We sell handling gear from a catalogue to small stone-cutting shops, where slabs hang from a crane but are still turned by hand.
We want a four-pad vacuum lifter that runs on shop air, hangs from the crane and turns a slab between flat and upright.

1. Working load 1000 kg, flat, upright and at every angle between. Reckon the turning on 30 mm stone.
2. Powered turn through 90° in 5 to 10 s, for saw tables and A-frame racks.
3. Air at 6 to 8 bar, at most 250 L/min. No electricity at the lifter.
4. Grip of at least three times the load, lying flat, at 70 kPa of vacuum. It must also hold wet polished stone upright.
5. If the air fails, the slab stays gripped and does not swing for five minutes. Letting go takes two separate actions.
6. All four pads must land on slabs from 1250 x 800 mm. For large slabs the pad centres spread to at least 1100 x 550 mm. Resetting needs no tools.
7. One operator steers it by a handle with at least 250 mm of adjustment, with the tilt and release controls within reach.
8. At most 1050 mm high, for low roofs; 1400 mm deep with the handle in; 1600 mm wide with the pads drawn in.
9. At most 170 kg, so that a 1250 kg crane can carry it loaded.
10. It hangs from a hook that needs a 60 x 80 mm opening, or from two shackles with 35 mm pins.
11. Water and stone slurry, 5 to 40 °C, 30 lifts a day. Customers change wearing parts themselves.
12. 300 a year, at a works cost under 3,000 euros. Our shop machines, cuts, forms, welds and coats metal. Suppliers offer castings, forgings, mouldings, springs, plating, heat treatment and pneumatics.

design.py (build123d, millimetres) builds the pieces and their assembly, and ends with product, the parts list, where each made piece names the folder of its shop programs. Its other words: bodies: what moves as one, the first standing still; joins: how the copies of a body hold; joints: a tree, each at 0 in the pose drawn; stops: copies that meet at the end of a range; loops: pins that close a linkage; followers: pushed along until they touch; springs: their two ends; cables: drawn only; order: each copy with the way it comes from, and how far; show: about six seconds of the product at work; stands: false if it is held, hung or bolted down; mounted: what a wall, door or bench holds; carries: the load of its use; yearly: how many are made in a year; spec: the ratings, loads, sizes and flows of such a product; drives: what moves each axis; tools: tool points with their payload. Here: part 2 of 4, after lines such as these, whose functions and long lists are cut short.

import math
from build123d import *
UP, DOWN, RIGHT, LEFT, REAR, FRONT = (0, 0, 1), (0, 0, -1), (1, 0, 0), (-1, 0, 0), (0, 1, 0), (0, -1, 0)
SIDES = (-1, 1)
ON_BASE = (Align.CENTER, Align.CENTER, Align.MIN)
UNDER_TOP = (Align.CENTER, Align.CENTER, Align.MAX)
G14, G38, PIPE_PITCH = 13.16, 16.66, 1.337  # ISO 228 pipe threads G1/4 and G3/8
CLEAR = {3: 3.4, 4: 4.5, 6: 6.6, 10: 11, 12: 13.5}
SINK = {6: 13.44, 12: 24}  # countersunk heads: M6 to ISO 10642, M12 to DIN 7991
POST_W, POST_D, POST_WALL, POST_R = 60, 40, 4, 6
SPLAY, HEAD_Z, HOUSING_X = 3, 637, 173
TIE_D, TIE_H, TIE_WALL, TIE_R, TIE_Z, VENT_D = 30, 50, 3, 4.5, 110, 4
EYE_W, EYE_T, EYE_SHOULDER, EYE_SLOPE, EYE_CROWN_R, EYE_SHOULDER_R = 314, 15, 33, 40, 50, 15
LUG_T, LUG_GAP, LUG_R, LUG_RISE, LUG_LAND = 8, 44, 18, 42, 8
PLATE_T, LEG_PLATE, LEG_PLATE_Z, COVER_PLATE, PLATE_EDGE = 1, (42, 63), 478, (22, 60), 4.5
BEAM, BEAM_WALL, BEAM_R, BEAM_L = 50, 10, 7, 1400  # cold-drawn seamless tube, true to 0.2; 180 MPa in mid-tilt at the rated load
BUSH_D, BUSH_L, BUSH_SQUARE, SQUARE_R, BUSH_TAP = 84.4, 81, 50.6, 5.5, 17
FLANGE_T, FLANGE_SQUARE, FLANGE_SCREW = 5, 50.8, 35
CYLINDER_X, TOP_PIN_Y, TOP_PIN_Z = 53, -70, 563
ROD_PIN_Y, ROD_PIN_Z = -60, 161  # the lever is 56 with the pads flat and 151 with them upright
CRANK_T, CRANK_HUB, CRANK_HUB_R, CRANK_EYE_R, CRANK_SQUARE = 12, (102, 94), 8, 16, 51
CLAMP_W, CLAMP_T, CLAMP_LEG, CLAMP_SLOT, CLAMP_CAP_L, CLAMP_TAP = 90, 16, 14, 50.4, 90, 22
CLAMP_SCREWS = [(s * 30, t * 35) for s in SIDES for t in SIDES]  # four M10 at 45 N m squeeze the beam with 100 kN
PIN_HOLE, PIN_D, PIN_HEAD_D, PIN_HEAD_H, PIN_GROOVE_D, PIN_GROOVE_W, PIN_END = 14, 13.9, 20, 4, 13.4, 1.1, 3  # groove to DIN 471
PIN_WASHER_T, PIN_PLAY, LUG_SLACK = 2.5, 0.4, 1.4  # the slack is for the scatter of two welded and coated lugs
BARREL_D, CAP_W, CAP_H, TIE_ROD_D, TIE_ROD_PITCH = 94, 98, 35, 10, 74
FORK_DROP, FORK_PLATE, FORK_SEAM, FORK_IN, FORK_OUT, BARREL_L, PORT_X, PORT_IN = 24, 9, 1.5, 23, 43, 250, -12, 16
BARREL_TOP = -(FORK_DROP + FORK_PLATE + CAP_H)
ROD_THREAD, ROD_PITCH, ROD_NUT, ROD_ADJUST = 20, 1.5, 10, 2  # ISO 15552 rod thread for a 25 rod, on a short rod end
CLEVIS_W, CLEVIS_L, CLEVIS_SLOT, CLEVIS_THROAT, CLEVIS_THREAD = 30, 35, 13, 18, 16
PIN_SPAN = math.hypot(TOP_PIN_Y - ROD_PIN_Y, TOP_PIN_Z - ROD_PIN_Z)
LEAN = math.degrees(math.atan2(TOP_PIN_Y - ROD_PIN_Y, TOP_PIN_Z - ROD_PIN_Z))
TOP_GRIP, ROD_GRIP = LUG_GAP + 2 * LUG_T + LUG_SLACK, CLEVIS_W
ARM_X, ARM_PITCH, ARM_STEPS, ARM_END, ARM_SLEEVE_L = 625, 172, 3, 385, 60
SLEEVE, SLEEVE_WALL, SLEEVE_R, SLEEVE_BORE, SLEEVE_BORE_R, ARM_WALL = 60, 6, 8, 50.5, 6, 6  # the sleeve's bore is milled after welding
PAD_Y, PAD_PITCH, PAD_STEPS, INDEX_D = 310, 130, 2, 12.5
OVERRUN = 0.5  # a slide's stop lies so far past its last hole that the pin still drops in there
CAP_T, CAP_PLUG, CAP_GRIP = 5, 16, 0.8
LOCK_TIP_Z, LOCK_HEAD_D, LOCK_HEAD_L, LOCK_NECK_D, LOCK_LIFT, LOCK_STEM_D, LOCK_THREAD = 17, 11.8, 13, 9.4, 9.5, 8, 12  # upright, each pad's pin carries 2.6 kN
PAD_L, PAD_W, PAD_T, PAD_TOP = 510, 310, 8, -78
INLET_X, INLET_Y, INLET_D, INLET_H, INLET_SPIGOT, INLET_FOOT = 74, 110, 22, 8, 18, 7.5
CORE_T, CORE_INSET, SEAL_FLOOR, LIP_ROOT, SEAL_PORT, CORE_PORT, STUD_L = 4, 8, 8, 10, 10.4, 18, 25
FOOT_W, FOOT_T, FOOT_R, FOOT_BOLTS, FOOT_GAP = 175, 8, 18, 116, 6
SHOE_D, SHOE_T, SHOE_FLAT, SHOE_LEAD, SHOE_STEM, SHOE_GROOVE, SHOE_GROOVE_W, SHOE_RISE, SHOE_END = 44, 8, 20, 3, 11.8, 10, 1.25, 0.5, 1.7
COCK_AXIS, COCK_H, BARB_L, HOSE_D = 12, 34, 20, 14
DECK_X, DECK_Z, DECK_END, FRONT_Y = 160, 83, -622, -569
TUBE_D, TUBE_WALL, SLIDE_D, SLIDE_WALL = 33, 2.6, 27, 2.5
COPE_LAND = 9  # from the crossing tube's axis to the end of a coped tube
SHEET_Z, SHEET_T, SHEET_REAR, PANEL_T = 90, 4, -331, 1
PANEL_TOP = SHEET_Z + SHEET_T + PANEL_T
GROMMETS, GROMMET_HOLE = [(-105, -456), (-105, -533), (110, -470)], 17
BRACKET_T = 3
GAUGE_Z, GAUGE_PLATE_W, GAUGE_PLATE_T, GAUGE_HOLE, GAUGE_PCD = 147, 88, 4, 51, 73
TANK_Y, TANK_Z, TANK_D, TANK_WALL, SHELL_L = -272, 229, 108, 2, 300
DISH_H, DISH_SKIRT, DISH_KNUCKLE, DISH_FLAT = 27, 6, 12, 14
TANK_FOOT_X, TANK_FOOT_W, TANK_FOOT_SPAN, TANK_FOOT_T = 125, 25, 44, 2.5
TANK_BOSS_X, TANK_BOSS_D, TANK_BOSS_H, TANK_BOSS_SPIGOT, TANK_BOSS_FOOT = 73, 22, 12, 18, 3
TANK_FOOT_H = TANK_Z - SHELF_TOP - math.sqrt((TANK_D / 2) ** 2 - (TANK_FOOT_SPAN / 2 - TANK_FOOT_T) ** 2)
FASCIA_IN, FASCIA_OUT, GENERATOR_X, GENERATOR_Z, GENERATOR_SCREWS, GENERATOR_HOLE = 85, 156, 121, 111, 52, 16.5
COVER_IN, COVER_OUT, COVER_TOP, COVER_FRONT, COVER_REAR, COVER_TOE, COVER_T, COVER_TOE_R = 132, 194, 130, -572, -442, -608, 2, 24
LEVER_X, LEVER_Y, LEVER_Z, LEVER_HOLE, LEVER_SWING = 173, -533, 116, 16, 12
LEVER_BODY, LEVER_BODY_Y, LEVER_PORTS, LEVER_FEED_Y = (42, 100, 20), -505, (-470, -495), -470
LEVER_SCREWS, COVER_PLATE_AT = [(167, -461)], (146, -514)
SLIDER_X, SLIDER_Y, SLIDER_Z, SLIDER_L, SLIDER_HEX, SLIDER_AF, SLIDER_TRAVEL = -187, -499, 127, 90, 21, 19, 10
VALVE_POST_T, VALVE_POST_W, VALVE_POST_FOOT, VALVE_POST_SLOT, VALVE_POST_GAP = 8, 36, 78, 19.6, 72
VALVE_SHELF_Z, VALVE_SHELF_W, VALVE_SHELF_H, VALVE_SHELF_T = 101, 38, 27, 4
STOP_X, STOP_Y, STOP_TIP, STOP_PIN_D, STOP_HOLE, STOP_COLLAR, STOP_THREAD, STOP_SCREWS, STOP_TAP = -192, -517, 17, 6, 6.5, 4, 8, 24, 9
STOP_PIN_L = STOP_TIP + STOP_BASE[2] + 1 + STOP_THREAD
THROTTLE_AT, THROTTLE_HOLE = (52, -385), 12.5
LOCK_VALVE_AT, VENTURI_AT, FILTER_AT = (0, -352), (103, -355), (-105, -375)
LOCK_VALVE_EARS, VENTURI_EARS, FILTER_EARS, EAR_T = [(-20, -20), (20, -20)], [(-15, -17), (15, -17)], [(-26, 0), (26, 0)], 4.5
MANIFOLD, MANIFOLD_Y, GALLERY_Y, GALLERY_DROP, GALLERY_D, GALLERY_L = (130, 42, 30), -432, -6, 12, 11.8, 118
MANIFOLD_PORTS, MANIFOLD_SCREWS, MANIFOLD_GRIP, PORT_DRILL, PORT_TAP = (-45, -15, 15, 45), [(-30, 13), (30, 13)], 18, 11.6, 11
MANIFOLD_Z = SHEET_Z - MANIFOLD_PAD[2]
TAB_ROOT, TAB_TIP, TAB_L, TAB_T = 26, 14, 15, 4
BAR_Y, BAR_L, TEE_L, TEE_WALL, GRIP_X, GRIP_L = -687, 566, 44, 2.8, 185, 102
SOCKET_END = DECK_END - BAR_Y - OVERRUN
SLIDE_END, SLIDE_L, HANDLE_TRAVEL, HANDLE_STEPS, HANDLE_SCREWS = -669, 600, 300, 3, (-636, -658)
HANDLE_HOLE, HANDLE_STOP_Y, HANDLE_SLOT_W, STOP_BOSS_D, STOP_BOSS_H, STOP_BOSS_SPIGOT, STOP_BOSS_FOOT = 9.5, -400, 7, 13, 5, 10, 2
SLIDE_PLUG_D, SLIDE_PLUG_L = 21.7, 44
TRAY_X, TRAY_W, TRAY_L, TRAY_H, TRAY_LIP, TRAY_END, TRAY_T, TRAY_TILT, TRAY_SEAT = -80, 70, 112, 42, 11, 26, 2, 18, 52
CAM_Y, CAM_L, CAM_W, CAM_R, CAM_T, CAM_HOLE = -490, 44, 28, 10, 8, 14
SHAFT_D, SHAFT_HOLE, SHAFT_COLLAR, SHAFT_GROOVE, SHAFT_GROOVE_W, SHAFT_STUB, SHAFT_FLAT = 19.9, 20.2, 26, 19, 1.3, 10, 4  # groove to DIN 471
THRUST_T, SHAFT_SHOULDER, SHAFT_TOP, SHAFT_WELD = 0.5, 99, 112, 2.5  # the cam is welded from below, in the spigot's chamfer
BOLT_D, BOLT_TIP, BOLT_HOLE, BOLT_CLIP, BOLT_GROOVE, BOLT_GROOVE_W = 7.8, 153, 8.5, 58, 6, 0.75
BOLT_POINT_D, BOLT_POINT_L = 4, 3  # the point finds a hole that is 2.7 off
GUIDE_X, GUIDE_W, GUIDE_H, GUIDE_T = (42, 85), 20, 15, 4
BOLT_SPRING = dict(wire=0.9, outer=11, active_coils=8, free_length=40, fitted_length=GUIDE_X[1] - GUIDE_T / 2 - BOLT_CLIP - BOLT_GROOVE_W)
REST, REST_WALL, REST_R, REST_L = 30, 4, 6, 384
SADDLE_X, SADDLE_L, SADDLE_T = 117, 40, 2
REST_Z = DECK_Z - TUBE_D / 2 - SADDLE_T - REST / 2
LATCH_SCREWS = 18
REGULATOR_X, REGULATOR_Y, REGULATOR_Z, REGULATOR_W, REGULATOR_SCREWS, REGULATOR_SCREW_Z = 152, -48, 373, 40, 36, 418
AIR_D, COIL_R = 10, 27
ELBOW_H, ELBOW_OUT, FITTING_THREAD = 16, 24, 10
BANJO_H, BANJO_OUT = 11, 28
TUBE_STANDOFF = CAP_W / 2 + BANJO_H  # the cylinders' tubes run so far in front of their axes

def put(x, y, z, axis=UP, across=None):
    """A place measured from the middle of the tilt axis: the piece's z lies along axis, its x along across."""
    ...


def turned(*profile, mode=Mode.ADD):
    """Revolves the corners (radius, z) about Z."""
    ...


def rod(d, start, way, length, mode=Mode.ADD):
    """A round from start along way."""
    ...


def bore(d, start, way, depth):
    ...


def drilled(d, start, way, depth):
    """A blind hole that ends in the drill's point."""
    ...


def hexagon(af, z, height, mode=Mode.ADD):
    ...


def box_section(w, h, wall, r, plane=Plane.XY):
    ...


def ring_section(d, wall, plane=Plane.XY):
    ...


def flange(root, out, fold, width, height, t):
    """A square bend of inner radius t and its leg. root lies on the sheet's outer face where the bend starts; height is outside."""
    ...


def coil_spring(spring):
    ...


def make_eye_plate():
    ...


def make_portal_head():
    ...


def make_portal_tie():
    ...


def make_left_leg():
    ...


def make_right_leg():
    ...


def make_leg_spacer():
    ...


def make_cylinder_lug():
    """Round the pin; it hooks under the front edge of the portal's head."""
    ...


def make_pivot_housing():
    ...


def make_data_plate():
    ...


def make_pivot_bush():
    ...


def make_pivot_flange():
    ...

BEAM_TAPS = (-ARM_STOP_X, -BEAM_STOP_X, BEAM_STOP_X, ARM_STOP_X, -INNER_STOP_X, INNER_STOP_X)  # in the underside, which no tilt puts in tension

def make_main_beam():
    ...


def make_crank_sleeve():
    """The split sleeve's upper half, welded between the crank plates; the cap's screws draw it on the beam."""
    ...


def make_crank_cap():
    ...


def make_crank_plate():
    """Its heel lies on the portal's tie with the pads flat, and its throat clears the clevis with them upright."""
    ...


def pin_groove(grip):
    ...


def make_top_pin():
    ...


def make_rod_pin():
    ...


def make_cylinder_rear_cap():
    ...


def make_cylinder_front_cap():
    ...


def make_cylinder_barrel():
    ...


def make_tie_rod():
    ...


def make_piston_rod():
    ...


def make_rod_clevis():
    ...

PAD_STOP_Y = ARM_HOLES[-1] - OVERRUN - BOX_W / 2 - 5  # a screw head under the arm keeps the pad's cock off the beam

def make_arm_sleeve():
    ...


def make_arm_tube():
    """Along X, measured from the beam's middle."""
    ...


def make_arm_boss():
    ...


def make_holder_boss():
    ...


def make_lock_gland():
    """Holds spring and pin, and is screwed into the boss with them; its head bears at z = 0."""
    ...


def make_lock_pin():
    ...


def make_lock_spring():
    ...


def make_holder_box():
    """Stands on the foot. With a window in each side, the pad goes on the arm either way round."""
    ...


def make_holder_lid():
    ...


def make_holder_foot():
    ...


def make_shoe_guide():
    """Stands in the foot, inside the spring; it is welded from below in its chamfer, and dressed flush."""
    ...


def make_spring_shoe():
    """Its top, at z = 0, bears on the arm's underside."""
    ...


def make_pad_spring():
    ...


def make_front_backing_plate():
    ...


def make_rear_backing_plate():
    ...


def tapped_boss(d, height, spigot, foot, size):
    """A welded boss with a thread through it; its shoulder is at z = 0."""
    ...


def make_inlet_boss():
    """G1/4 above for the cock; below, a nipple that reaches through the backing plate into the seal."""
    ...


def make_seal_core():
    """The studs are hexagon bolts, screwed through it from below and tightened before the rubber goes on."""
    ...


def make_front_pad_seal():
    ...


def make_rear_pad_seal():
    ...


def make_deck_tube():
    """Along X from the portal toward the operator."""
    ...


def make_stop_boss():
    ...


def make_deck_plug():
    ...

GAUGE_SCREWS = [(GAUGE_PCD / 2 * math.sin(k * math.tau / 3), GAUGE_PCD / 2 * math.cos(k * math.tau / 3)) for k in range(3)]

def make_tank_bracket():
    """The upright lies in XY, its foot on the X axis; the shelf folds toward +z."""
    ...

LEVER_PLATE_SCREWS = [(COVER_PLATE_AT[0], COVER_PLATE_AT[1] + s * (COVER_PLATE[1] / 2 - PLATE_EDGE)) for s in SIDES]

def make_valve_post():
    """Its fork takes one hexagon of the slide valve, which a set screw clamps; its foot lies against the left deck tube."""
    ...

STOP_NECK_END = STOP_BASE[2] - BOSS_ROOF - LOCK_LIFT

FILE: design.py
def make_stop_pin():
    """Its collar bears on the shelf at z = 0; the knob's thread is at -z."""
    with BuildPart() as part:
        Cylinder(STOP_PIN_D / 2, STOP_TIP, align=ON_BASE)
        for d, length in ((LOCK_HEAD_D, STOP_COLLAR), (LOCK_NECK_D, STOP_NECK_END), (STOP_PIN_D, STOP_PIN_L - STOP_TIP)):
            Cylinder(d / 2, length, align=UNDER_TOP)
        rims = part.edges().filter_by(GeomType.CIRCLE).sort_by(Axis.Z)
        chamfer([rims[0], rims[-1]], 0.7)
    return part.part


def make_latch_tab():
    with BuildPart() as part:
        with BuildSketch() as outline:
            Polygon((-TAB_ROOT / 2, 0), (-TAB_TIP / 2, -TAB_L), (TAB_TIP / 2, -TAB_L), (TAB_ROOT / 2, 0), align=None)
            fillet(outline.vertices().group_by(Axis.Y)[0], 3)
        extrude(amount=TAB_T)
    return part.part


def make_tank_shell():
    with BuildPart() as part:
        extrude(ring_section(TANK_D, TANK_WALL, Plane.YZ), SHELL_L / 2, both=True)
        for s in SIDES:
            bore(TANK_BOSS_SPIGOT, (s * TANK_BOSS_X, 0, 0), DOWN, TANK_D)
    return part.part


def dish_line(inset):
    """Flat, crown, knuckle and skirt of the tank's end, so far inside its outer face."""
    span, rise = TANK_D / 2 - DISH_KNUCKLE - DISH_FLAT, DISH_H - DISH_SKIRT
    crown = (span**2 + rise**2 - DISH_KNUCKLE**2) / (2 * (rise - DISH_KNUCKLE))
    slope = math.degrees(math.asin(span / (crown - DISH_KNUCKLE)))
    with BuildLine() as line:
        Line((0, inset), (DISH_FLAT, inset))
        CenterArc((DISH_FLAT, crown), crown - inset, -90, slope)
        CenterArc((TANK_D / 2 - DISH_KNUCKLE, rise), DISH_KNUCKLE - inset, slope - 90, 90 - slope)
        Line((TANK_D / 2 - inset, rise), (TANK_D / 2 - inset, DISH_H))
    return line.wire()


def make_tank_end():
    with BuildPart() as part:
        with BuildSketch(Plane.XZ):
            with BuildLine():
                add([dish_line(0), dish_line(TANK_WALL)])
                Line((0, 0), (0, TANK_WALL))
                Line((TANK_D / 2, DISH_H), (TANK_D / 2 - TANK_WALL, DISH_H))
            make_face()
        revolve(axis=Axis.Z)
    return part.part


def make_tank_foot():
    flat = TANK_FOOT_SPAN - 4 * TANK_FOOT_T
    with BuildPart() as part:
        Box(TANK_FOOT_W, flat, TANK_FOOT_T, align=ON_BASE)
        for s in SIDES:
            flange((0, s * flat / 2, 0), (0, s, 0), UP, TANK_FOOT_W, TANK_FOOT_H, TANK_FOOT_T)
        Hole(CLEAR[6] / 2)
    return part.part


def make_tank_boss():
    return tapped_boss(TANK_BOSS_D, TANK_BOSS_H, TANK_BOSS_SPIGOT, TANK_BOSS_FOOT, G14)


def make_manifold():
    """Hangs under the deck from z = 0: one gallery with a G1/4 inlet, and four G1/4 ports below."""
    length, _, height = MANIFOLD
    with BuildPart() as part:
        Box(*MANIFOLD, align=UNDER_TOP)
        drilled(GALLERY_D, (-length / 2, GALLERY_Y, -GALLERY_DROP), RIGHT, GALLERY_L)
        bore(G14, (-length / 2, GALLERY_Y, -GALLERY_DROP), RIGHT, PORT_TAP + 1)
        for x in MANIFOLD_PORTS:
            bore(PORT_DRILL, (x, GALLERY_Y, -height), UP, height - GALLERY_DROP)
            bore(G14, (x, GALLERY_Y, -height), UP, PORT_TAP)
        for x, y in MANIFOLD_SCREWS:
            bore(CLEAR[6], (x, y, 0), DOWN, height)
            bore(11, (x, y, -height), UP, height - MANIFOLD_GRIP)
    return part.part


# ---------------------------------------------------------------- handle and its lock

HANDLE_HOLES = [CAM_Y - SLIDE_END + k * HANDLE_TRAVEL / (HANDLE_STEPS - 1) for k in range(HANDLE_STEPS)]
SLOT_START, SLOT_END = HANDLE_STOP_Y - SLIDE_END - OVERRUN - 1, HANDLE_STOP_Y - SLIDE_END + HANDLE_TRAVEL + OVERRUN - (HANDLE_SLOT_W - 6) / 2


def make_slide_tube():
    """Along X from the handlebar toward the portal."""
    with BuildPart() as part:
        extrude(ring_section(SLIDE_D, SLIDE_WALL, Plane.YZ), SLIDE_L)
        for x in HANDLE_HOLES:
            bore(HANDLE_HOLE, (x, -SLIDE_D, 0), REAR, 2 * SLIDE_D)
        for y in HANDLE_SCREWS:
            bore(CLEAR[6], (y - SLIDE_END, 0, SLIDE_D), DOWN, 2 * SLIDE_D)
        with BuildSketch(), Locations(((SLOT_START + SLOT_END) / 2, 0)):
            SlotCenterToCenter(SLOT_END - SLOT_START, HANDLE_SLOT_W)
        extrude(amount=-SLIDE_D, mode=Mode.SUBTRACT)
    return part.part


def make_slide_plug():
    """Fills the slide tube's end, so that the handle's screws don't crush it."""
    with BuildPart() as part:
        Cylinder(SLIDE_PLUG_D / 2, SLIDE_PLUG_L, align=ON_BASE)
        chamfer(part.edges().filter_by(GeomType.CIRCLE), 1)
        for y in HANDLE_SCREWS:
            bore(CLEAR[6], (-SLIDE_D, 0, y - SLIDE_END), RIGHT, 2 * SLIDE_D)
    return part.part


def make_handlebar():
    with BuildPart() as part:
        extrude(ring_section(SLIDE_D, SLIDE_WALL, Plane.YZ), BAR_L / 2, both=True)
    return part.part


def make_tee_sleeve():
    with BuildPart() as part:
        extrude(ring_section(TUBE_D, TEE_WALL, Plane.YZ), TEE_L / 2, both=True)
    return part.part


def make_tee_socket():
    """Along X, measured from the handlebar's axis."""
    with BuildPart() as part:
        extrude(ring_section(TUBE_D, TEE_WALL, Plane.YZ.offset(COPE_LAND)), SOCKET_END - COPE_LAND)
        bore(TUBE_D, (0, -TUBE_D, 0), REAR, 2 * TUBE_D)
        for y in HANDLE_SCREWS:
            bore(CLEAR[6], (y - BAR_Y, 0, TUBE_D), DOWN, 2 * TUBE_D)
    return part.part


def make_pendant_tray():
    """Holds the hoist's pendant: a channel with lips, closed at y = 0."""
    t, side = TRAY_T, TRAY_L - 2 * TRAY_T
    with BuildPart() as part:
        with Locations((0, 2 * t + side / 2, 0)):
            Box(TRAY_W - 4 * t, side, t, align=ON_BASE)
        flange((0, 2 * t, 0), FRONT, UP, TRAY_W - 4 * t, TRAY_END, t)
        for s in SIDES:
            flange((s * (TRAY_W / 2 - 2 * t), 2 * t + side / 2, 0), (s, 0, 0), UP, side, TRAY_H - 2 * t, t)
            flange((s * TRAY_W / 2, 2 * t + side / 2, TRAY_H - 2 * t), UP, (-s, 0, 0), side, TRAY_LIP, t)
    return part.part


def make_lock_cam():
    """Flat at ends and sides, so that the sprung bolts hold it in either setting."""
    with BuildPart() as part:
        with BuildSketch():
            RectangleRounded(CAM_L, CAM_W, CAM_R)
            Circle(CAM_HOLE / 2, mode=Mode.SUBTRACT)
        extrude(amount=CAM_T)
    return part.part


SHAFT_Z = DECK_Z - CAM_T / 2
SHAFT_STEPS = [(CAM_HOLE - 0.2, CAM_T), (SHAFT_COLLAR, SHEET_Z - THRUST_T - SHAFT_Z), (SHAFT_D, SHAFT_SHOULDER - SHAFT_Z), (SHAFT_STUB - 0.1, SHAFT_TOP - SHAFT_Z)]
SHAFT_CLIP = PANEL_TOP + THRUST_T + 0.2 - SHAFT_Z


def make_lock_shaft():
    with BuildPart() as part:
        start = 0
        for d, end in SHAFT_STEPS:
            rod(d, (0, 0, start), UP, end - start)
            start = end
        chamfer(part.edges().filter_by(GeomType.CIRCLE).sort_by(Axis.Z)[0], SHAFT_WELD)
        chamfer(part.edges().filter_by(GeomType.CIRCLE).sort_by(Axis.Z)[-1], 0.5)
        extrude(ring_section(SHAFT_COLLAR, (SHAFT_COLLAR - SHAFT_GROOVE) / 2, Plane.XY.offset(SHAFT_CLIP)), SHAFT_GROOVE_W, mode=Mode.SUBTRACT)
        with Locations((0, SHAFT_FLAT, SHAFT_SHOULDER - SHAFT_Z + 2)):
            Box(SHAFT_STUB, SHAFT_STUB, SHAFT_COLLAR, align=(Align.CENTER, Align.MIN, Align.MIN), mode=Mode.SUBTRACT)
    return part.part


BOLT_L = BOLT_TIP - CAM_L / 2


def make_lock_bolt():
    """Its round nose, at z = 0, runs on the cam."""
    with BuildPart() as part:
        with Locations((0, 0, BOLT_D / 2)):
            Sphere(BOLT_D / 2)
            Cylinder(BOLT_D / 2, BOLT_L - BOLT_D / 2 - BOLT_POINT_L, align=ON_BASE)
        with Locations((0, 0, BOLT_L)):
            Cone(BOLT_D / 2, BOLT_POINT_D / 2, BOLT_POINT_L, align=UNDER_TOP)
        extrude(ring_section(2 * BOLT_D, BOLT_D - BOLT_GROOVE / 2, Plane.XY.offset(BOLT_CLIP - CAM_L / 2)), BOLT_GROOVE_W, mode=Mode.SUBTRACT)
    return part.part


def make_bolt_guide():
    with BuildPart() as part:
        with BuildSketch() as outline:
            with Locations((0, SHEET_Z - DECK_Z)):
                Rectangle(GUIDE_W, GUIDE_H, align=(Align.CENTER, Align.MAX))
            fillet(outline.vertices().group_by(Axis.Y)[0], 5)
        extrude(amount=GUIDE_T)
        Hole(BOLT_HOLE / 2)
    return part.part


def make_bolt_spring():
    return coil_spring(BOLT_SPRING)


def make_rest_bar():
    with BuildPart() as part:
        extrude(box_section(REST, REST, REST_WALL, REST_R, Plane.YZ), REST_L / 2, both=True)
        for s in SIDES:
            bore(4, (s * LATCH_SCREWS / 2, 0, 0), FRONT, REST)
    return part.part


def make_rest_saddle():
    with BuildPart() as part:
        extrude(ring_section(TUBE_D + 2 * SADDLE_T, SADDLE_T, Plane.YZ), SADDLE_L / 2, both=True)
        split(bisect_by=Plane.XY, keep=Keep.BOTTOM)
    return part.part


# ---------------------------------------------------------------- bought units

KNOB_BAR = [(-33, 7, 3.5, 26), (-30, 12, 7, 27), (-18, 16, 11, 29.5), (0, 18, 15, 30.5), (18, 16, 11, 29.5), (30, 12, 7, 27), (33, 7, 3.5, 26)]  # x, width, height, middle
KNOB_STEM = [(0, 17, 16), (12, 18, 16), (20, 22, 16), (28, 38, 13)]  # z, length, width


def make_t_knob():
    with BuildPart() as part:
        for x, width, height, middle in KNOB_BAR:
            with BuildSketch(Plane.YZ.offset(x)), Locations((0, middle)):
                Ellipse(width / 2, height / 2)
        loft()
        for z, length, width in KNOB_STEM:
            with BuildSketch(Plane.XY.offset(z)):
                Ellipse(length / 2, width / 2)
        loft()
        bore(LOCK_STEM_D, (0, 0, 0), UP, LOCK_THREAD + 2)
    return part.part


def make_ball_knob():
    with BuildPart() as part:
        with Locations((0, 0, 8)):
            Sphere(10)
        split(bisect_by=Plane.XY)
        bore(STOP_PIN_D, (0, 0, 0), UP, STOP_THREAD + 1)
    return part.part


def make_selector_knob():
    """Its skirt hides the circlip; z = 0 is the seat on the shaft's shoulder."""
    with BuildPart() as part:
        turned((0, 0), (14.3, 0), (14.3, -3.4), (15.5, -3.4), (15.5, 3), (13, 6), (0, 6))
        with BuildSketch(Plane.XY.offset(6)):
            SlotOverall(25, 16, rotation=90)
        with BuildSketch(Plane.XY.offset(22)):
            SlotOverall(30, 10, rotation=90)
        loft()
        fillet(part.edges().group_by(Axis.Z)[-1], 3)
        bore(SHAFT_STUB, (0, 0, 0), UP, SHAFT_TOP - SHAFT_SHOULDER + 1)
        bore(4, (0, 0, 9), REAR, 20)
    return part.part


def tube_cap(size, wall, r):
    """Its plug goes in freely, and three ribs grip the tube."""
    inside = size - 2 * wall
    with BuildPart() as part:
        with BuildSketch():
            RectangleRounded(size, size, r)
        extrude(amount=CAP_T)
        fillet(part.edges().group_by(Axis.Z)[-1], 2)
        extrude(box_section(inside - CAP_GRIP, inside - CAP_GRIP, 2.5, 3), -CAP_PLUG)
        for z in (-3, -7, -11):
            extrude(box_section(inside + CAP_GRIP, inside + CAP_GRIP, 2, 3, Plane.XY.offset(z)), -2)
    return part.part


def make_tube_cap():
    return tube_cap(BEAM, ARM_WALL, BEAM_R)


def make_beam_cap():
    return tube_cap(BEAM, BEAM_WALL, BEAM_R)


def make_rest_cap():
    return tube_cap(REST, REST_WALL, REST_R)


def make_grip():
    with BuildPart() as part:
        turned((0, 0), (22, 0), (23, 2), (22, 4), (17, 6), (16, 9), (16, 86), (16.8, 88), (16.8, GRIP_L - 3), (14, GRIP_L), (0, GRIP_L))
        bore(0.97 * SLIDE_D, (0, 0, 0), UP, BAR_L / 2 - GRIP_X)
        with Locations((0, 0, 48)), PolarLocations(16.3, 12):
            Box(1.6, 1.6, 72, mode=Mode.SUBTRACT)
    return part.part


def make_grommet():
    with BuildPart() as part:
        r, under = GROMMET_HOLE / 2, SHEET_Z - PANEL_TOP
        turned((6.5, under - 2), (9.5, under - 2), (10.5, under), (r, under), (r, 0), (11, 0), (10.5, 1.8), (9, 2.5), (6.5, 2))
    return part.part


def make_cock_body():
    """Mini ball valve, G1/4 below and a hose barb above; its spindle lies along Y."""
    with BuildPart() as part:
        Cylinder(G14 / 2, 8, align=UNDER_TOP)
        hexagon(17, 0, 22)
        rod(14, (0, 0, 22), UP, 6)
        hexagon(15, 28, COCK_H - 28)
        turned((0, COCK_H), (4.5, COCK_H), *[p for k in range(3) for p in ((4.5, COCK_H + 2 + 6 * k), (5.2, COCK_H + 2.5 + 6 * k))], (4.5, COCK_H + BARB_L), (0, COCK_H + BARB_L))
        rod(15, (0, 0, COCK_AXIS), FRONT, 11)
        Hole(3)
        bore(12, (0, 6.5, COCK_AXIS), FRONT, 20)
    return part.part


def make_cock_lever():
    """Drawn shut, with the lever across the flow; the origin is the ball's middle."""
    with BuildPart() as part:
        rod(11.9, (0, 6.4, 0), FRONT, 18)
        bore(6, (-8, 0, 0), RIGHT, 16)
        with BuildSketch(Plane.XZ.offset(11.5)):
            Circle(6.5)
            with Locations((-23, 0)):
                SlotOverall(46, 9)
        extrude(amount=4)
    return part.part


def make_hose_clip():
    with BuildPart() as part:
        extrude(ring_section(HOSE_D + 1, 0.7), 8)
        rod(6, (-6, HOSE_D / 2 + 3, 4), RIGHT, 15)
        rod(8, (9, HOSE_D / 2 + 3, 4), RIGHT, 3)
    return part.part


def make_hose_barb():
    with BuildPart() as part:
        Cylinder(G14 / 2, 8, align=UNDER_TOP)
        hexagon(15, 0, 6)
        turned((0, 6), (4.5, 6), *[p for k in range(3) for p in ((4.5, 8 + 6 * k), (5.2, 8.5 + 6 * k))], (4.5, 6 + BARB_L), (0, 6 + BARB_L))
        Hole(3)
    return part.part


def push_in(start, way, length, tube=AIR_D):
    """The socket of a push-in fitting, with its release collet at the far end."""
    rod(tube + 7, start, way, length - 3)
    rod(tube + 3, start, way, length)
    rod(tube + 6, Vector(start) + Vector(way) * (length - 1.5), way, 1.5)
    bore(tube, Vector(start) + Vector(way) * length, -Vector(way), min(length - 1, 8))


def make_elbow():
    with BuildPart() as part:
        Cylinder(G14 / 2, FITTING_THREAD, align=UNDER_TOP)
        hexagon(17, 0, 6)
        Cylinder(7.5, ELBOW_H, align=ON_BASE)
        with Locations((0, 0, ELBOW_H)):
            Sphere(9)
        push_in((0, 0, ELBOW_H), RIGHT, ELBOW_OUT)
        bore(7, (0, 0, ELBOW_H + 3.6), DOWN, 40)
        bore(6.5, (0, 0, ELBOW_H), RIGHT, ELBOW_OUT)
    return part.part


def banjo_ring(thread, tube):
    with BuildPart() as part:
        Cylinder(thread / 2 + 3.5, 2 * BANJO_H, align=ON_BASE)
        fillet(part.edges().sort_by(Axis.Z)[-1], 2)
        push_in((0, 0, BANJO_H), RIGHT, BANJO_OUT, tube)
        Hole(thread / 2)
        bore(6, (0, 0, BANJO_H), RIGHT, BANJO_OUT)
    return part.part


def banjo_bolt(thread):
    with BuildPart() as part:
        rod(thread, (0, 0, -8), UP, 8 + 2 * BANJO_H)
        hexagon(round(thread + 0.5), 2 * BANJO_H, 4)
        hexagon(5, 2 * BANJO_H + 1, 3, Mode.SUBTRACT)
        bore(7, (0, 0, -8), UP, 12 + BANJO_H)
        bore(6, (0, 0, BANJO_H), RIGHT, thread)
    return part.part


def make_cylinder_banjo():
    return banjo_ring(G38, AIR_D)


def make_cylinder_banjo_bolt():
    """The banjo bolt of a flow control, whose slotted needle lies sunk in its head."""
    with BuildPart() as part:
        add(banjo_bolt(G38))
        bore(7, (0, 0, 2 * BANJO_H + 1), UP, 3)
        rod(6, (0, 0, 2 * BANJO_H + 1), UP, 2.5)
        with Locations((0, 0, 2 * BANJO_H + 3.5)):
            Box(6.5, 1, 1.5, align=UNDER_TOP, mode=Mode.SUBTRACT)
    return part.part


def make_throttle_bolt():
    """The banjo bolt of a pressure reducer, with its knob."""
    with BuildPart() as part:
        add(banjo_bolt(G38))
        turned((0, 2 * BANJO_H), (3.5, 2 * BANJO_H), (3.5, 28), (6, 28), (6, 32), (5, 33), (0, 33))
    return part.part


def make_banjo():
    return banjo_ring(G14, AIR_D)


def make_banjo_bolt():
    return banjo_bolt(G14)


def make_coupler_plug():
    with BuildPart() as part:
        turned((0, 0), (6, 0), (7, 2), (7, 14), (0, 14))
        hexagon(15, 14, 7)
        turned((0, 21), (6.5, 21), (6.5, 27), (4.8, 28.5), (4.8, 31), (6.5, 32.5), (6.5, 35), (5.5, 36), (5.5, 42), (0, 42))
        Hole(3)
        bore(AIR_D, (0, 0, 0), UP, 10)
    return part.part


def make_tube_tie():
    with BuildPart() as part:
        with BuildSketch():
            SlotOverall(2 * AIR_D + 2.2, AIR_D + 2)
            SlotOverall(2 * AIR_D + 0.2, AIR_D, mode=Mode.SUBTRACT)
            with Locations((0, AIR_D / 2 + 3)):
                Rectangle(5, 4.5)
        extrude(amount=3.6)
    return part.part


def make_regulator_body():
    """Filter-regulator with its knob and the gauge's case; the origin lies between its G1/4 ports."""
    with BuildPart() as part:
        with BuildSketch(Plane.XY.offset(-18)):
            RectangleRounded(REGULATOR_W, REGULATOR_W, 7)
        extrude(amount=33)
        turned((0, 15), (18, 15), (18, 21), (15, 21), (15, 33), (12, 33), (12, 36), (14, 36), (13.5, 63), (11.5, 65), (0, 65))
        with Locations((0, 0, 52)), PolarLocations(14.6, 12):
            Cylinder(1.6, 28, mode=Mode.SUBTRACT)
        rod(14, (0, -REGULATOR_W / 2, -3), FRONT, 6)
        rod(42, (0, -REGULATOR_W / 2 - 6, -3), FRONT, 20)
        bore(36, (0, -REGULATOR_W / 2 - 26, -3), REAR, 4)
        extrude(ring_section(30, 2.5, Plane.XY.offset(-18)), 6, mode=Mode.SUBTRACT)
        for s in SIDES:
            bore(G14, (s * REGULATOR_W / 2, 0, 0), (-s, 0, 0), 10)
    return part.part


def make_regulator_ring_nut():
    with BuildPart() as part:
        extrude(ring_section(38, 4, Plane.XY.offset(23)), 9)
        with Locations((0, 0, 28)), PolarLocations(19.6, 16):
            Cylinder(1.5, 12, mode=Mode.SUBTRACT)
    return part.part


def make_regulator_bracket():
    back, screws = -POST_D / 2 - REGULATOR_Y, REGULATOR_SCREW_Z - REGULATOR_Z
    with BuildPart() as part:
        with BuildSketch(Plane.XY.offset(21)):
            Circle(20)
            Polygon((-20, 0), (20, 0), (24, back - 4), (-24, back - 4), align=None)
            Circle(15, mode=Mode.SUBTRACT)
        extrude(amount=2)
        flange((0, back - 4, 21), REAR, UP, 48, screws - 21 + 9, 2)
        fillet(part.edges().filter_by(Axis.Y).group_by(Axis.Z)[-1], 5)
        for s in SIDES:
            bore(CLEAR[4], (s * REGULATOR_SCREWS / 2, back, screws), FRONT, 2)
    return part.part


def make_regulator_bowl():
    with BuildPart() as part:
        turned((13, -13), (15, -13), (15, -18), (16.5, -18), (16.5, -42), (15, -43), (14.5, -76), (10, -83), (4, -83), (4, -81), (9, -81), (12.5, -75), (13, -43))
    return part.part


def make_regulator_element():
    with BuildPart() as part:
        turned((0, -18), (12, -18), (12, -42), (8, -42), (8, -68), (3, -72), (0, -72))
    return part.part


def make_regulator_drain():
    with BuildPart() as part:
        turned((0, -78), (4.02, -78), (4.02, -83), (6, -83), (6, -90), (3.5, -92), (2.5, -102), (0, -102))
    return part.part


def dial(d):
    with BuildPart() as part:
        Cylinder(d / 2, 1, align=ON_BASE)
        with Locations((0, 0, 1)), PolarLocations(d / 2 - 4, 11, start_angle=-45, angular_range=270, endpoint=True):
            Box(4.5, 0.8, 0.6, mode=Mode.SUBTRACT)
    return part.part


def needle(d):
    with BuildPart() as part:
        with BuildSketch():
            Circle(2.5)
            Polygon((-6, -1.3), (d / 2 - 5, -0.4), (d / 2 - 5, 0.4), (-6, 1.3), align=None)
        extrude(amount=1)
    return part.part


def make_regulator_dial():
    return dial(36)


def make_regulator_needle():
    return needle(36)


def make_vacuum_gauge():
    """Three-hole flange on z = 0, G1/4 stem behind."""
    with BuildPart() as part:
        turned((0, 4), (26, 4), (26, 9), (27, 9), (28, 2), (41.5, 1.5), (41.5, 0), (25, 0), (25, -26), (G14 / 2, -26), (G14 / 2, -38), (0, -38))
        with Locations(*GAUGE_SCREWS):
            Hole(CLEAR[4] / 2)
        for x, y in GAUGE_SCREWS:
            bore(8, (x, y, 1.5), UP, 2)
    return part.part


def make_gauge_bezel():
    with BuildPart() as part:
        turned((21, 4), (26, 4), (26, 9), (24, 10.5), (21, 10))
    return part.part


def make_gauge_dial():
    return dial(42)


def make_gauge_needle():
    return needle(42)


def make_gauge_tee():
    """Screws on the gauge's stem, along Y; the left socket leads to the filter, the lower one to the manifold."""
    reach = TANK_Y - SHEET_REAR - 28
    with BuildPart() as part:
        Sphere(9.2)
        rod(18, (0, 0, 0), FRONT, reach)
        push_in((0, 0, 0), LEFT, ELBOW_OUT)
        push_in((0, 0, 0), DOWN, ELBOW_OUT)
        bore(G14, (0, -reach, 0), REAR, 12)
        for d, way in ((7, FRONT), (6.5, LEFT), (6, DOWN)):
            bore(d, Vector(way) * -3.6, way, 40)
    return part.part


def make_slide_valve_core():
    """3/2 hand slide valve along Z, G1/4 at both ends."""
    with BuildPart() as part:
        Cylinder(8, SLIDER_L)
        for z in (-SLIDER_L / 2, SLIDER_L / 2 - SLIDER_HEX):
            hexagon(SLIDER_AF, z, SLIDER_HEX)
        Hole(3.5)
        for s in SIDES:
            bore(G14, (0, 0, s * SLIDER_L / 2), (0, 0, -s), 10)
    return part.part


SLIDER_SLEEVE = SLIDER_L - 2 * SLIDER_HEX - SLIDER_TRAVEL


def make_slide_valve_sleeve():
    with BuildPart() as part:
        extrude(ring_section(30, 6.95), SLIDER_SLEEVE)
        for z in (8, 17.5, 27):
            extrude(ring_section(31, 1.5, Plane.XY.offset(z)), 3, mode=Mode.SUBTRACT)
    return part.part


LEVER_BODY_X = COVER_OUT - 2 - LEVER_BODY[0] / 2
LEVER_PORT_Z, LEVER_TAP = COVER_TOP - COVER_T - LEVER_BODY[2] / 2, 9


def make_lever_valve():
    """5/3 lever valve, drawn from its lever's pivot."""
    width, length, height = LEVER_BODY
    x, y, top = LEVER_BODY_X - LEVER_X, LEVER_BODY_Y - LEVER_Y, COVER_TOP - COVER_T - LEVER_Z
    with BuildPart() as part:
        with Locations((x, y, top)):
            Box(*LEVER_BODY, align=UNDER_TOP)
        chamfer(part.edges().filter_by(Axis.Z), 2)
        bore(12.1, (-6.05, 0, 0), RIGHT, 12.1)
        for s in SIDES:
            with Locations(Rot(s * LEVER_SWING, 0, 0)):
                Box(8.1, 8, 20, align=ON_BASE, mode=Mode.SUBTRACT)
        for port in LEVER_PORTS:
            bore(G14, (x + width / 2, port - LEVER_Y, LEVER_PORT_Z - LEVER_Z), LEFT, 10)
        push_in((x - width / 2, LEVER_FEED_Y - LEVER_Y, LEVER_PORT_Z - LEVER_Z), LEFT, 6)
        for s in SIDES:
            rod(10, (x + s * 10, y + length / 2, top - height / 2), REAR, 8)
        with Locations((COVER_PLATE_AT[0] - LEVER_X, COVER_PLATE_AT[1] - LEVER_Y, top)):
            Box(12, COVER_PLATE[1], LEVER_TAP, align=UNDER_TOP)
        for d, places in ((4, LEVER_SCREWS), (3, LEVER_PLATE_SCREWS)):
            for px, py in places:
                bore(d, (px - LEVER_X, py - LEVER_Y, top), DOWN, LEVER_TAP)
    return part.part


LEVER_STEM = 17


def make_lever_stem():
    with BuildPart() as part:
        rod(12, (-6, 0, 0), RIGHT, 12)
        Cylinder(4, LEVER_STEM, align=ON_BASE)
        bore(5, (0, 0, LEVER_STEM), DOWN, 9)
    return part.part


def make_lever_grip():
    with BuildPart() as part:
        with BuildSketch(Plane.XZ):
            with BuildLine():
                Polyline((6, 18), (10, 9), (10.5, 0), (2.5, 0), (2.5, -8), (0, -8), (0, 56))
                RadiusArc((0, 56), (7.5, 48.5), 7.5)
                Line((7.5, 48.5), (6, 18))
            make_face()
        revolve(axis=Axis.Z)
    return part.part


GENERATOR_PORTS, GENERATOR_NECK, COLLAR_TOP = (-3, 15), 16, BRACKET_T + 2.5


def make_generator_valve():
    """3/2 knob valve with a through feed, drawn from the back of its fascia; its spindle points to +z."""
    with BuildPart() as part:
        Box(66, 20, 32, align=UNDER_TOP)
        for x in GENERATOR_PORTS:
            push_in((x, -10, -22), FRONT, 6)
        push_in((12, 0, -32), DOWN, 6)
        rod(GENERATOR_NECK, (0, 0, 0), UP, COLLAR_TOP)
        bore(6, (0, 0, -10), UP, 10 + COLLAR_TOP)
        for s in SIDES:
            bore(4, (s * GENERATOR_SCREWS / 2, 0, 0), DOWN, 8)
    return part.part


def make_generator_collar():
    with BuildPart() as part:
        turned((GENERATOR_NECK / 2, BRACKET_T), (13.5, BRACKET_T), (13.5, COLLAR_TOP - 0.5), (13, COLLAR_TOP), (GENERATOR_NECK / 2, COLLAR_TOP))
        with Locations((0, 0, COLLAR_TOP)), PolarLocations(11, 8):
            Box(3, 0.8, 0.8, mode=Mode.SUBTRACT)
    return part.part


def make_generator_knob():
    with BuildPart() as part:
        turned((0, -10), (2.95, -10), (2.95, 6), (7, 6), (7, 14), (5.5, 15.5), (0, 15.5))
        with Locations((0, 0, 11)), PolarLocations(7.6, 8):
            Cylinder(1.4, 12, mode=Mode.SUBTRACT)
    return part.part


def ears(places):
    with Locations(*places):
        Box(12, 14, EAR_T, align=UNDER_TOP)
        Hole(CLEAR[3] / 2)


LOCK_VALVE_OUTLETS, LOCK_VALVE_INLETS = (-27, -9, 9, 27), (-19, 19)


def make_lock_valve():
    """Twin pilot-operated check valve with two outlets for each side of the pistons."""
    with BuildPart() as part:
        Box(76, 28, 26, align=UNDER_TOP)
        ears(LOCK_VALVE_EARS)
        for x in LOCK_VALVE_OUTLETS:
            push_in((x, 14, -16), REAR, 6)
        for x in LOCK_VALVE_INLETS:
            push_in((x, 0, -26), DOWN, 6)
    return part.part


def make_throttle():
    """One-way throttle, held in the panel by its nut."""
    with BuildPart() as part:
        Box(40, 20, 22, align=UNDER_TOP)
        turned((0, 0), (6, 0), (6, 11), (2.5, 11), (2.5, 15), (5.5, 15), (5.5, 21), (4.5, 22), (0, 22))
        for s in SIDES:
            push_in((s * 10, 0, -22), DOWN, 6)
    return part.part


def make_venturi():
    with BuildPart() as part:
        Box(50, 22, 40, align=UNDER_TOP)
        with Locations((0, -18, -5)):  # the air-saving valve, between the ears' screws
            Box(16, 16, 35, align=UNDER_TOP)
        ears(VENTURI_EARS)
        push_in((15, 11, -28), REAR, 6)
        bore(G14, (-8, 0, -40), UP, 10)
        bore(G14, (-25, 0, -20), RIGHT, 9)
    return part.part


def make_silencer():
    with BuildPart() as part:
        Cylinder(G14 / 2, 7, align=UNDER_TOP)
        hexagon(16, 0, 5)
        turned((0, 5), (7, 5), (5, 26), (0, 26))
    return part.part


def make_check_valve():
    with BuildPart() as part:
        Cylinder(G14 / 2, 8, align=UNDER_TOP)
        hexagon(19, 0, 22)
        push_in((0, 0, 22), UP, 10)
    return part.part


def make_vacuum_filter():
    with BuildPart() as part:
        Box(40, 40, 42, align=UNDER_TOP)
        chamfer(part.edges().filter_by(Axis.Z), 5)
        ears(FILTER_EARS)
        for s in SIDES:
            push_in((0, s * 20, -32), (0, s, 0), 6)
    return part.part


def make_filter_bowl():
    with BuildPart() as part:
        turned((17, -42), (17, -78), (12, -84), (0, -84), (0, -82), (11, -82), (15, -77), (15, -42))
    return part.part


def make_latch_base():
    """Toggle latch, on the rest bar's front face at z = 0."""
    with BuildPart() as part:
        with BuildSketch():
            RectangleRounded(28, 20, 3)
            with GridLocations(LATCH_SCREWS, 0, 2, 1):
                Circle(CLEAR[4] / 2, mode=Mode.SUBTRACT)
        extrude(amount=2)
        with Locations((0, -2, 2)):
            Box(9, 22, 12, align=ON_BASE)
        fillet(part.edges().filter_by(Axis.X).group_by(Axis.Z)[-1], 3)
        bore(3, (0, 9, 10), FRONT, 12)
    return part.part


def make_latch_loop():
    top = DECK_Z + TAB_T / 2 + 1.5 - REST_Z
    corners = [(0, 14, 10), (-12, top - 7, 10), (-12, top, 10), (12, top, 10), (12, top - 7, 10), (0, 14, 10)]
    with BuildPart() as part:
        rod(3, (0, -3, 10), REAR, 17)
        for a, b in zip(corners, corners[1:]):
            rod(3, a, Vector(b) - Vector(a), math.dist(a, b))
        with Locations(*corners[1:]):
            Sphere(1.6)
    return part.part


# ---------------------------------------------------------------- standard parts


def socket_screw(d, length, *head):
    with BuildPart() as part:
        turned((0, -length), (0.4 * d, -length), (d / 2, 0.1 * d - length), *head, (0, head[-1][1]))
        hexagon({3: 2, 4: 2.5, 6: 4, 10: 8, 12: 8}[d], head[-1][1], -0.35 * d, Mode.SUBTRACT)
    return part.part


def make_cap_screw(d, length):
    r = {6: 5, 10: 8, 12: 9}[d]
    return socket_screw(d, length, (d / 2, 0), (r, 0), (r, 0.9 * d), (r - 0.1 * d, d))


def make_button_screw(d, length):
    r, h = {3: 2.85, 4: 3.8, 6: 5.25}[d], 0.55 * d
    return socket_screw(d, length, (d / 2, 0), (r, 0), (r, 0.15 * h), (0.9 * r, 0.4 * h), (0.7 * r, 0.75 * h), (0.45 * r, h))


def make_countersunk_screw(d, length):
    return socket_screw(d, length, (d / 2, (d - SINK[d]) / 2), (SINK[d] / 2, 0))


def make_set_screw(d, length):
    return socket_screw(d, length, (d / 2, 0))


ACROSS_FLATS = {6: 10, 12: 18, 20: 30}


def nut_blank(d, height):
    af = ACROSS_FLATS[d]
    hexagon(af, 0, height)
    turned((0, 0), (af / 2, 0), (0.6 * af, 0.06 * af), (0.6 * af, height - 0.06 * af), (af / 2, height), (0, height), mode=Mode.INTERSECT)

def make_hex_bolt(d, length):
    with BuildPart() as part:
        nut_blank(d, 2 * d / 3)
        Cylinder(d / 2, length, align=UNDER_TOP)
        chamfer(part.edges().sort_by(Axis.Z)[0], 0.1 * d)
    return part.part


def make_nut(d, height):
    with BuildPart() as part:
        nut_blank(d, height)
        Hole(d / 2)
    return part.part


def make_lock_nut(d):
    height, top = {6: (5.2, 7), 12: (10.8, 14.4)}[d]
    with BuildPart() as part:
        nut_blank(d, height)
        turned((0, height), (0.47 * ACROSS_FLATS[d], height), (0.4 * ACROSS_FLATS[d], top), (0, top))
        Hole(d / 2)
    return part.part


def make_dome_nut():
    with BuildPart() as part:
        nut_blank(6, 4.8)
        Cylinder(4.75, 12, align=ON_BASE)
        fillet(part.edges().sort_by(Axis.Z)[-1], 4.5)
        bore(6, (0, 0, 0), UP, 7.2)
    return part.part


def make_washer(inside, outside, t):
    with BuildPart() as part:
        extrude(ring_section(outside, (outside - inside) / 2), t)
    return part.part


def make_circlip(groove, width, t):
    """DIN 471, with its two eyes."""
    with BuildPart() as part:
        with BuildSketch():
            with Locations((0, -0.4)):
                Circle(groove / 2 + width - 0.4)
            with Locations(*[(s * 2.6, groove / 2 + 1.4) for s in SIDES]):
                Circle(2.1)
                Circle(0.85, mode=Mode.SUBTRACT)
            Circle(groove / 2, mode=Mode.SUBTRACT)
            Rectangle(1.4, groove, align=(Align.CENTER, Align.MIN), mode=Mode.SUBTRACT)
        extrude(amount=t)
    return part.part


def make_e_clip(groove, outside, t):
    """DIN 6799, open toward +x."""
    with BuildPart() as part:
        with BuildSketch():
            Circle(outside / 2)
            Circle(groove / 2, mode=Mode.SUBTRACT)
            Rectangle(outside, 0.85 * groove, align=(Align.MIN, Align.CENTER), mode=Mode.SUBTRACT)
        extrude(amount=t)
    return part.part


# ---------------------------------------------------------------- places

CORNERS = [(sx, sy) for sx in SIDES for sy in SIDES]
PADS = [put(sx * ARM_X, sy * PAD_Y, 0, across=(-sx, 0, 0)) for sx, sy in CORNERS]
INLETS = [pad * Pos(INLET_X, sy * INLET_Y, PAD_TOP) for pad, (_, sy) in zip(PADS, CORNERS)]
COCKS = [inlet * Pos(0, 0, INLET_H) for inlet in INLETS]
LOCKS = [put(s * ARM_X, 0, 0) for s in SIDES] + [put(sx * ARM_X, sy * PAD_Y, 0) for sx, sy in CORNERS]
CYLINDERS = [put(s * CYLINDER_X, TOP_PIN_Y, TOP_PIN_Z) * Rot(-LEAN, 0, 0) for s in SIDES]
TOP_PINS = [put(s * (CYLINDER_X + TOP_GRIP / 2), TOP_PIN_Y, TOP_PIN_Z, (-s, 0, 0)) for s in SIDES]
ROD_PINS = [put(s * (CYLINDER_X + ROD_GRIP / 2), ROD_PIN_Y, ROD_PIN_Z, (-s, 0, 0)) for s in SIDES]
PIN_ENDS = [pin * Pos(0, 0, TOP_GRIP) for pin in TOP_PINS] + [pin * Pos(0, 0, ROD_GRIP) for pin in ROD_PINS]
FLANGES = [put(s * HOUSING_X + t * BUSH_L / 2, 0, 0, (t, 0, 0)) for s in SIDES for t in (s, -s)]
LEGS = [put(s * HOUSING_X, 0, 0) * Rot(0, -s * SPLAY, 0) for s in SIDES]
LEG_PLATE_PLACE = LEGS[0] * Pos(0, -POST_D / 2, LEG_PLATE_Z) * Rot(90, 0, 0)
CYLINDER_PORTS = [
    cylinder * Pos(PORT_X, -CAP_W / 2, z) * Rot(90, 0, 0) * Rot(0, 0, turn)
    for z, turns in ((BARREL_TOP + PORT_IN, (-50, -125)), (BARREL_TOP - BARREL_L - PORT_IN, (-90, -90)))
    for cylinder, turn in zip(CYLINDERS, turns)
]
REGULATOR = put(REGULATOR_X, REGULATOR_Y, REGULATOR_Z)
REGULATOR_DIAL = REGULATOR * Pos(0, -REGULATOR_W / 2 - 22, -3) * Rot(90, 0, 0)
AIR_PORTS = [put(REGULATOR_X + s * REGULATOR_W / 2, REGULATOR_Y, REGULATOR_Z, (s, 0, 0), DOWN) for s in SIDES]
AIR_PORTS += [put(LEVER_BODY_X + LEVER_BODY[0] / 2, y, LEVER_PORT_Z, RIGHT, DOWN) for y in LEVER_PORTS]
TANK_BOSSES = [put(s * TANK_BOSS_X, TANK_Y, TANK_Z - TANK_D / 2, DOWN) for s in SIDES]
ELBOWS = [boss * Pos(0, 0, TANK_BOSS_H) * Rot(0, 0, turn) for boss, turn in zip(TANK_BOSSES, (-60, -150))]
ELBOWS += [put(SLIDER_X, SLIDER_Y + s * SLIDER_L / 2, SLIDER_Z, (0, s, 0)) for s in SIDES]
ELBOWS += [put(-MANIFOLD[0] / 2, MANIFOLD_Y + GALLERY_Y, MANIFOLD_Z - GALLERY_DROP, LEFT, DOWN)]
BARBS = [put(x, MANIFOLD_Y + GALLERY_Y, MANIFOLD_Z - MANIFOLD[2], DOWN) for x in MANIFOLD_PORTS]
GAUGE = put(0, SHEET_REAR, GAUGE_Z, FRONT)
GENERATOR = put(GENERATOR_X, SHEET_REAR + BRACKET_T, GENERATOR_Z, FRONT)
LEVER = put(LEVER_X, LEVER_Y, LEVER_Z)
LOCK_VALVE, THROTTLE, VENTURI, FILTER = (put(*at, SHEET_Z) for at in (LOCK_VALVE_AT, THROTTLE_AT, VENTURI_AT, FILTER_AT))
CHECK_VALVE = VENTURI * Pos(-8, 0, -40) * Rot(180, 0, 0)
BOLT_PLACES = [put(s * CAM_L / 2, CAM_Y, DECK_Z, (s, 0, 0), UP) for s in SIDES]
TRAY = put(TRAY_X, BAR_Y, DECK_Z) * Rot(TRAY_TILT, 0, 0) * Pos(0, -TRAY_SEAT, SLIDE_D / 2)
LATCH = put(0, FRONT_Y - REST / 2, REST_Z, FRONT)
COUPLER = put(160, -180, 172, (-0.8, 0, 0.6), REAR)
TUBE_TIE = put(0, TOP_PIN_Y, TOP_PIN_Z) * Rot(-LEAN, 0, 0) * Pos(0, -TUBE_STANDOFF, -270)
VALVE_POSTS = [SLIDER_Y + s * (VALVE_POST_GAP + VALVE_POST_T) / 2 for s in SIDES]
STOP_KNOB_Z = VALVE_SHELF_Z + STOP_TIP - STOP_PIN_L + STOP_THREAD
PAD_WASHER_T = 1.5

if __name__ == "__main__":
    spacer, lug, housing, bush, pivot_flange, crank_plate = make_leg_spacer(), make_cylinder_lug(), make_pivot_housing(), make_pivot_bush(), make_pivot_flange(), make_crank_plate()
    rear_cap, front_cap, barrel, tie_rod, piston_rod, clevis = make_cylinder_rear_cap(), make_cylinder_front_cap(), make_cylinder_barrel(), make_tie_rod(), make_piston_rod(), make_rod_clevis()
    top_pin, rod_pin, pin_washer, pin_clip, rod_nut = make_top_pin(), make_rod_pin(), make_washer(15, 28, PIN_WASHER_T), make_circlip(PIN_GROOVE_D, 2.1, 1), make_nut(ROD_THREAD, ROD_NUT)
    arm_sleeve, arm_tube, arm_boss, tube_cap_50, beam_cap = make_arm_sleeve(), make_arm_tube(), make_arm_boss(), make_tube_cap(), make_beam_cap()
    gland, lock_pin, lock_spring, t_knob = make_lock_gland(), make_lock_pin(), make_lock_spring(), make_t_knob()
    box, lid, foot, holder_boss, shoe_guide, shoe, pad_spring = make_holder_box(), make_holder_lid(), make_holder_foot(), make_holder_boss(), make_shoe_guide(), make_spring_shoe(), make_pad_spring()
    front_plate, rear_plate, inlet_boss, core = make_front_backing_plate(), make_rear_backing_plate(), make_inlet_boss(), make_seal_core()
    front_seal, rear_seal = make_front_pad_seal(), make_rear_pad_seal()
    pad_screw, thin_nut, washer_12, lock_nut_12, shoe_clip = make_countersunk_screw(12, 40), make_nut(12, FOOT_GAP), make_washer(13, 24, 2.5), make_lock_nut(12), make_e_clip(SHOE_GROOVE, 20, 1.2)
    stud, penny_washer, nut_6, dome_nut, lock_nut_6 = make_hex_bolt(6, STUD_L), make_washer(6.4, 25, PAD_WASHER_T), make_nut(6, 5.2), make_dome_nut(), make_lock_nut(6)
    cock, cock_lever, hose_clip, barb, elbow, grommet = make_cock_body(), make_cock_lever(), make_hose_clip(), make_hose_barb(), make_elbow(), make_grommet()
    cylinder_banjo, cylinder_banjo_bolt, throttle_bolt, small_banjo, small_banjo_bolt = make_cylinder_banjo(), make_cylinder_banjo_bolt(), make_throttle_bolt(), make_banjo(), make_banjo_bolt()
    deck_tube, deck_plug, bracket, valve_post, guide = make_deck_tube(), make_deck_plug(), make_tank_bracket(), make_valve_post(), make_bolt_guide()
    tank_end, tank_foot, tank_boss = make_tank_end(), make_tank_foot(), make_tank_boss()
    slide_tube, slide_plug, stop_boss, tee_sleeve, tee_socket, grip = make_slide_tube(), make_slide_plug(), make_stop_boss(), make_tee_sleeve(), make_tee_socket(), make_grip()
    lock_bolt, bolt_spring, bolt_clip, thrust_washer = make_lock_bolt(), make_bolt_spring(), make_e_clip(BOLT_GROOVE, 12, 0.7), make_washer(20, 28, THRUST_T)
    saddle, rest_cap = make_rest_saddle(), make_rest_cap()
    flange_screw, deck_screw, clamp_screw, post_screw = make_countersunk_screw(6, 20), make_cap_screw(12, 60), make_cap_screw(10, 70), make_set_screw(4, 8)
    button_3x4, button_3x8, button_4x6, button_4x10, button_6x40 = (make_button_screw(*size) for size in ((3, 4), (3, 8), (4, 6), (4, 10), (6, 40)))
    cap_6x8, cap_6x12, cap_6x25, tank_bolt = make_cap_screw(6, 8), make_cap_screw(6, 12), make_cap_screw(6, 25), make_hex_bolt(6, 16)

    assembly = Compound(children=[
        put(0, 0, HEAD_Z) * make_portal_head(),  # Portal head-1
        LEGS[0] * make_left_leg(),  # Left leg-1
        LEGS[1] * make_right_leg(),  # Right leg-1
        put(0, 0, TIE_Z) * make_portal_tie(),  # Portal tie-1
        put(0, EYE_T / 2, HEAD_Z + POST_W / 2, FRONT) * make_eye_plate(),  # Eye plate-1
        *[put(s * DECK_X, POST_D / 2, DECK_Z, FRONT) * spacer for s in SIDES],  # Leg spacer
        *[put(s * CYLINDER_X + t * (LUG_GAP + LUG_T) / 2 - LUG_T / 2, TOP_PIN_Y, TOP_PIN_Z, RIGHT) * lug for s, t in CORNERS],  # Cylinder lug
        *[put(s * HOUSING_X, 0, 0, RIGHT) * housing for s in SIDES],  # Pivot housing
        LEG_PLATE_PLACE * make_data_plate(),  # Data plate-1
        *[LEG_PLATE_PLACE * Pos(0, s * (LEG_PLATE[1] / 2 - PLATE_EDGE), PLATE_T) * button_3x4 for s in SIDES],  # Plate screw
        *[put(s * HOUSING_X, 0, 0, RIGHT) * bush for s in SIDES],  # Pivot bush
        *[place * pivot_flange for place in FLANGES],  # Pivot flange
        *[place * Pos(0, s * FLANGE_SCREW, FLANGE_T) * flange_screw for place in FLANGES for s in SIDES],  # Flange screw
        put(0, 0, 0) * make_main_beam(),  # Main beam-1
        put(0, 0, 0) * make_crank_sleeve(),  # Crank sleeve-1
        *[put(s * CYLINDER_X - CRANK_T / 2, 0, 0, RIGHT) * crank_plate for s in SIDES],  # Crank plate
        put(0, 0, -BEAM / 2, DOWN) * make_crank_cap(),  # Crank cap-1
        *[put(x, y, -BEAM / 2 - CLAMP_T, DOWN) * clamp_screw for x, y in CLAMP_SCREWS],  # Clamp screw
        *[put(x, 0, -BEAM / 2, DOWN) * cap_6x8 for x in BEAM_TAPS],  # Beam stop screw
        *[place * barrel for place in CYLINDERS],  # Cylinder barrel
        *[place * rear_cap for place in CYLINDERS],  # Cylinder rear cap
        *[place * front_cap for place in CYLINDERS],  # Cylinder front cap
        *[place * Pos(s * TIE_ROD_PITCH / 2, t * TIE_ROD_PITCH / 2) * tie_rod for place in CYLINDERS for s, t in CORNERS],  # Tie rod
        *[place * piston_rod for place in CYLINDERS],  # Piston rod
        *[place * Pos(0, 0, CLEVIS_L - PIN_SPAN) * rod_nut for place in CYLINDERS],  # Rod nut
        *[place * Pos(0, 0, -PIN_SPAN) * clevis for place in CYLINDERS],  # Rod clevis
        *[place * top_pin for place in TOP_PINS],  # Top pin
        *[place * rod_pin for place in ROD_PINS],  # Rod pin
        *[place * Pos(0, 0, PIN_PLAY / 2) * pin_washer for place in PIN_ENDS],  # Pin washer
        *[place * Pos(0, 0, pin_groove(0) + 0.05) * pin_clip for place in PIN_ENDS],  # Pin circlip
        *[place * cylinder_banjo for place in CYLINDER_PORTS[:2]],  # Cylinder banjo
        *[place * cylinder_banjo_bolt for place in CYLINDER_PORTS[:2]],  # Cylinder banjo bolt
        *[place * cylinder_banjo for place in CYLINDER_PORTS[2:]],  # Throttle banjo
        *[place * throttle_bolt for place in CYLINDER_PORTS[2:]],  # Throttle bolt
        TUBE_TIE * make_tube_tie(),  # Tube tie-1
        *[put(s * ARM_X, 0, 0) * arm_sleeve for s in SIDES],  # Arm sleeve
        *[put(sx * ARM_X, 0, 0, across=(0, sy, 0)) * arm_tube for sx, sy in CORNERS],  # Arm tube
        *[put(sx * ARM_X, sy * PAD_STOP_Y, -BEAM / 2, DOWN) * cap_6x8 for sx, sy in CORNERS],  # Pad stop screw
        *[put(s * ARM_X, 0, SLEEVE / 2) * arm_boss for s in SIDES],  # Arm boss
        *[put(s * BEAM_L / 2, 0, 0, (s, 0, 0)) * beam_cap for s in SIDES],  # Beam cap
        *[put(sx * ARM_X, sy * ARM_END, 0, (0, sy, 0)) * tube_cap_50 for sx, sy in CORNERS],  # Tube cap
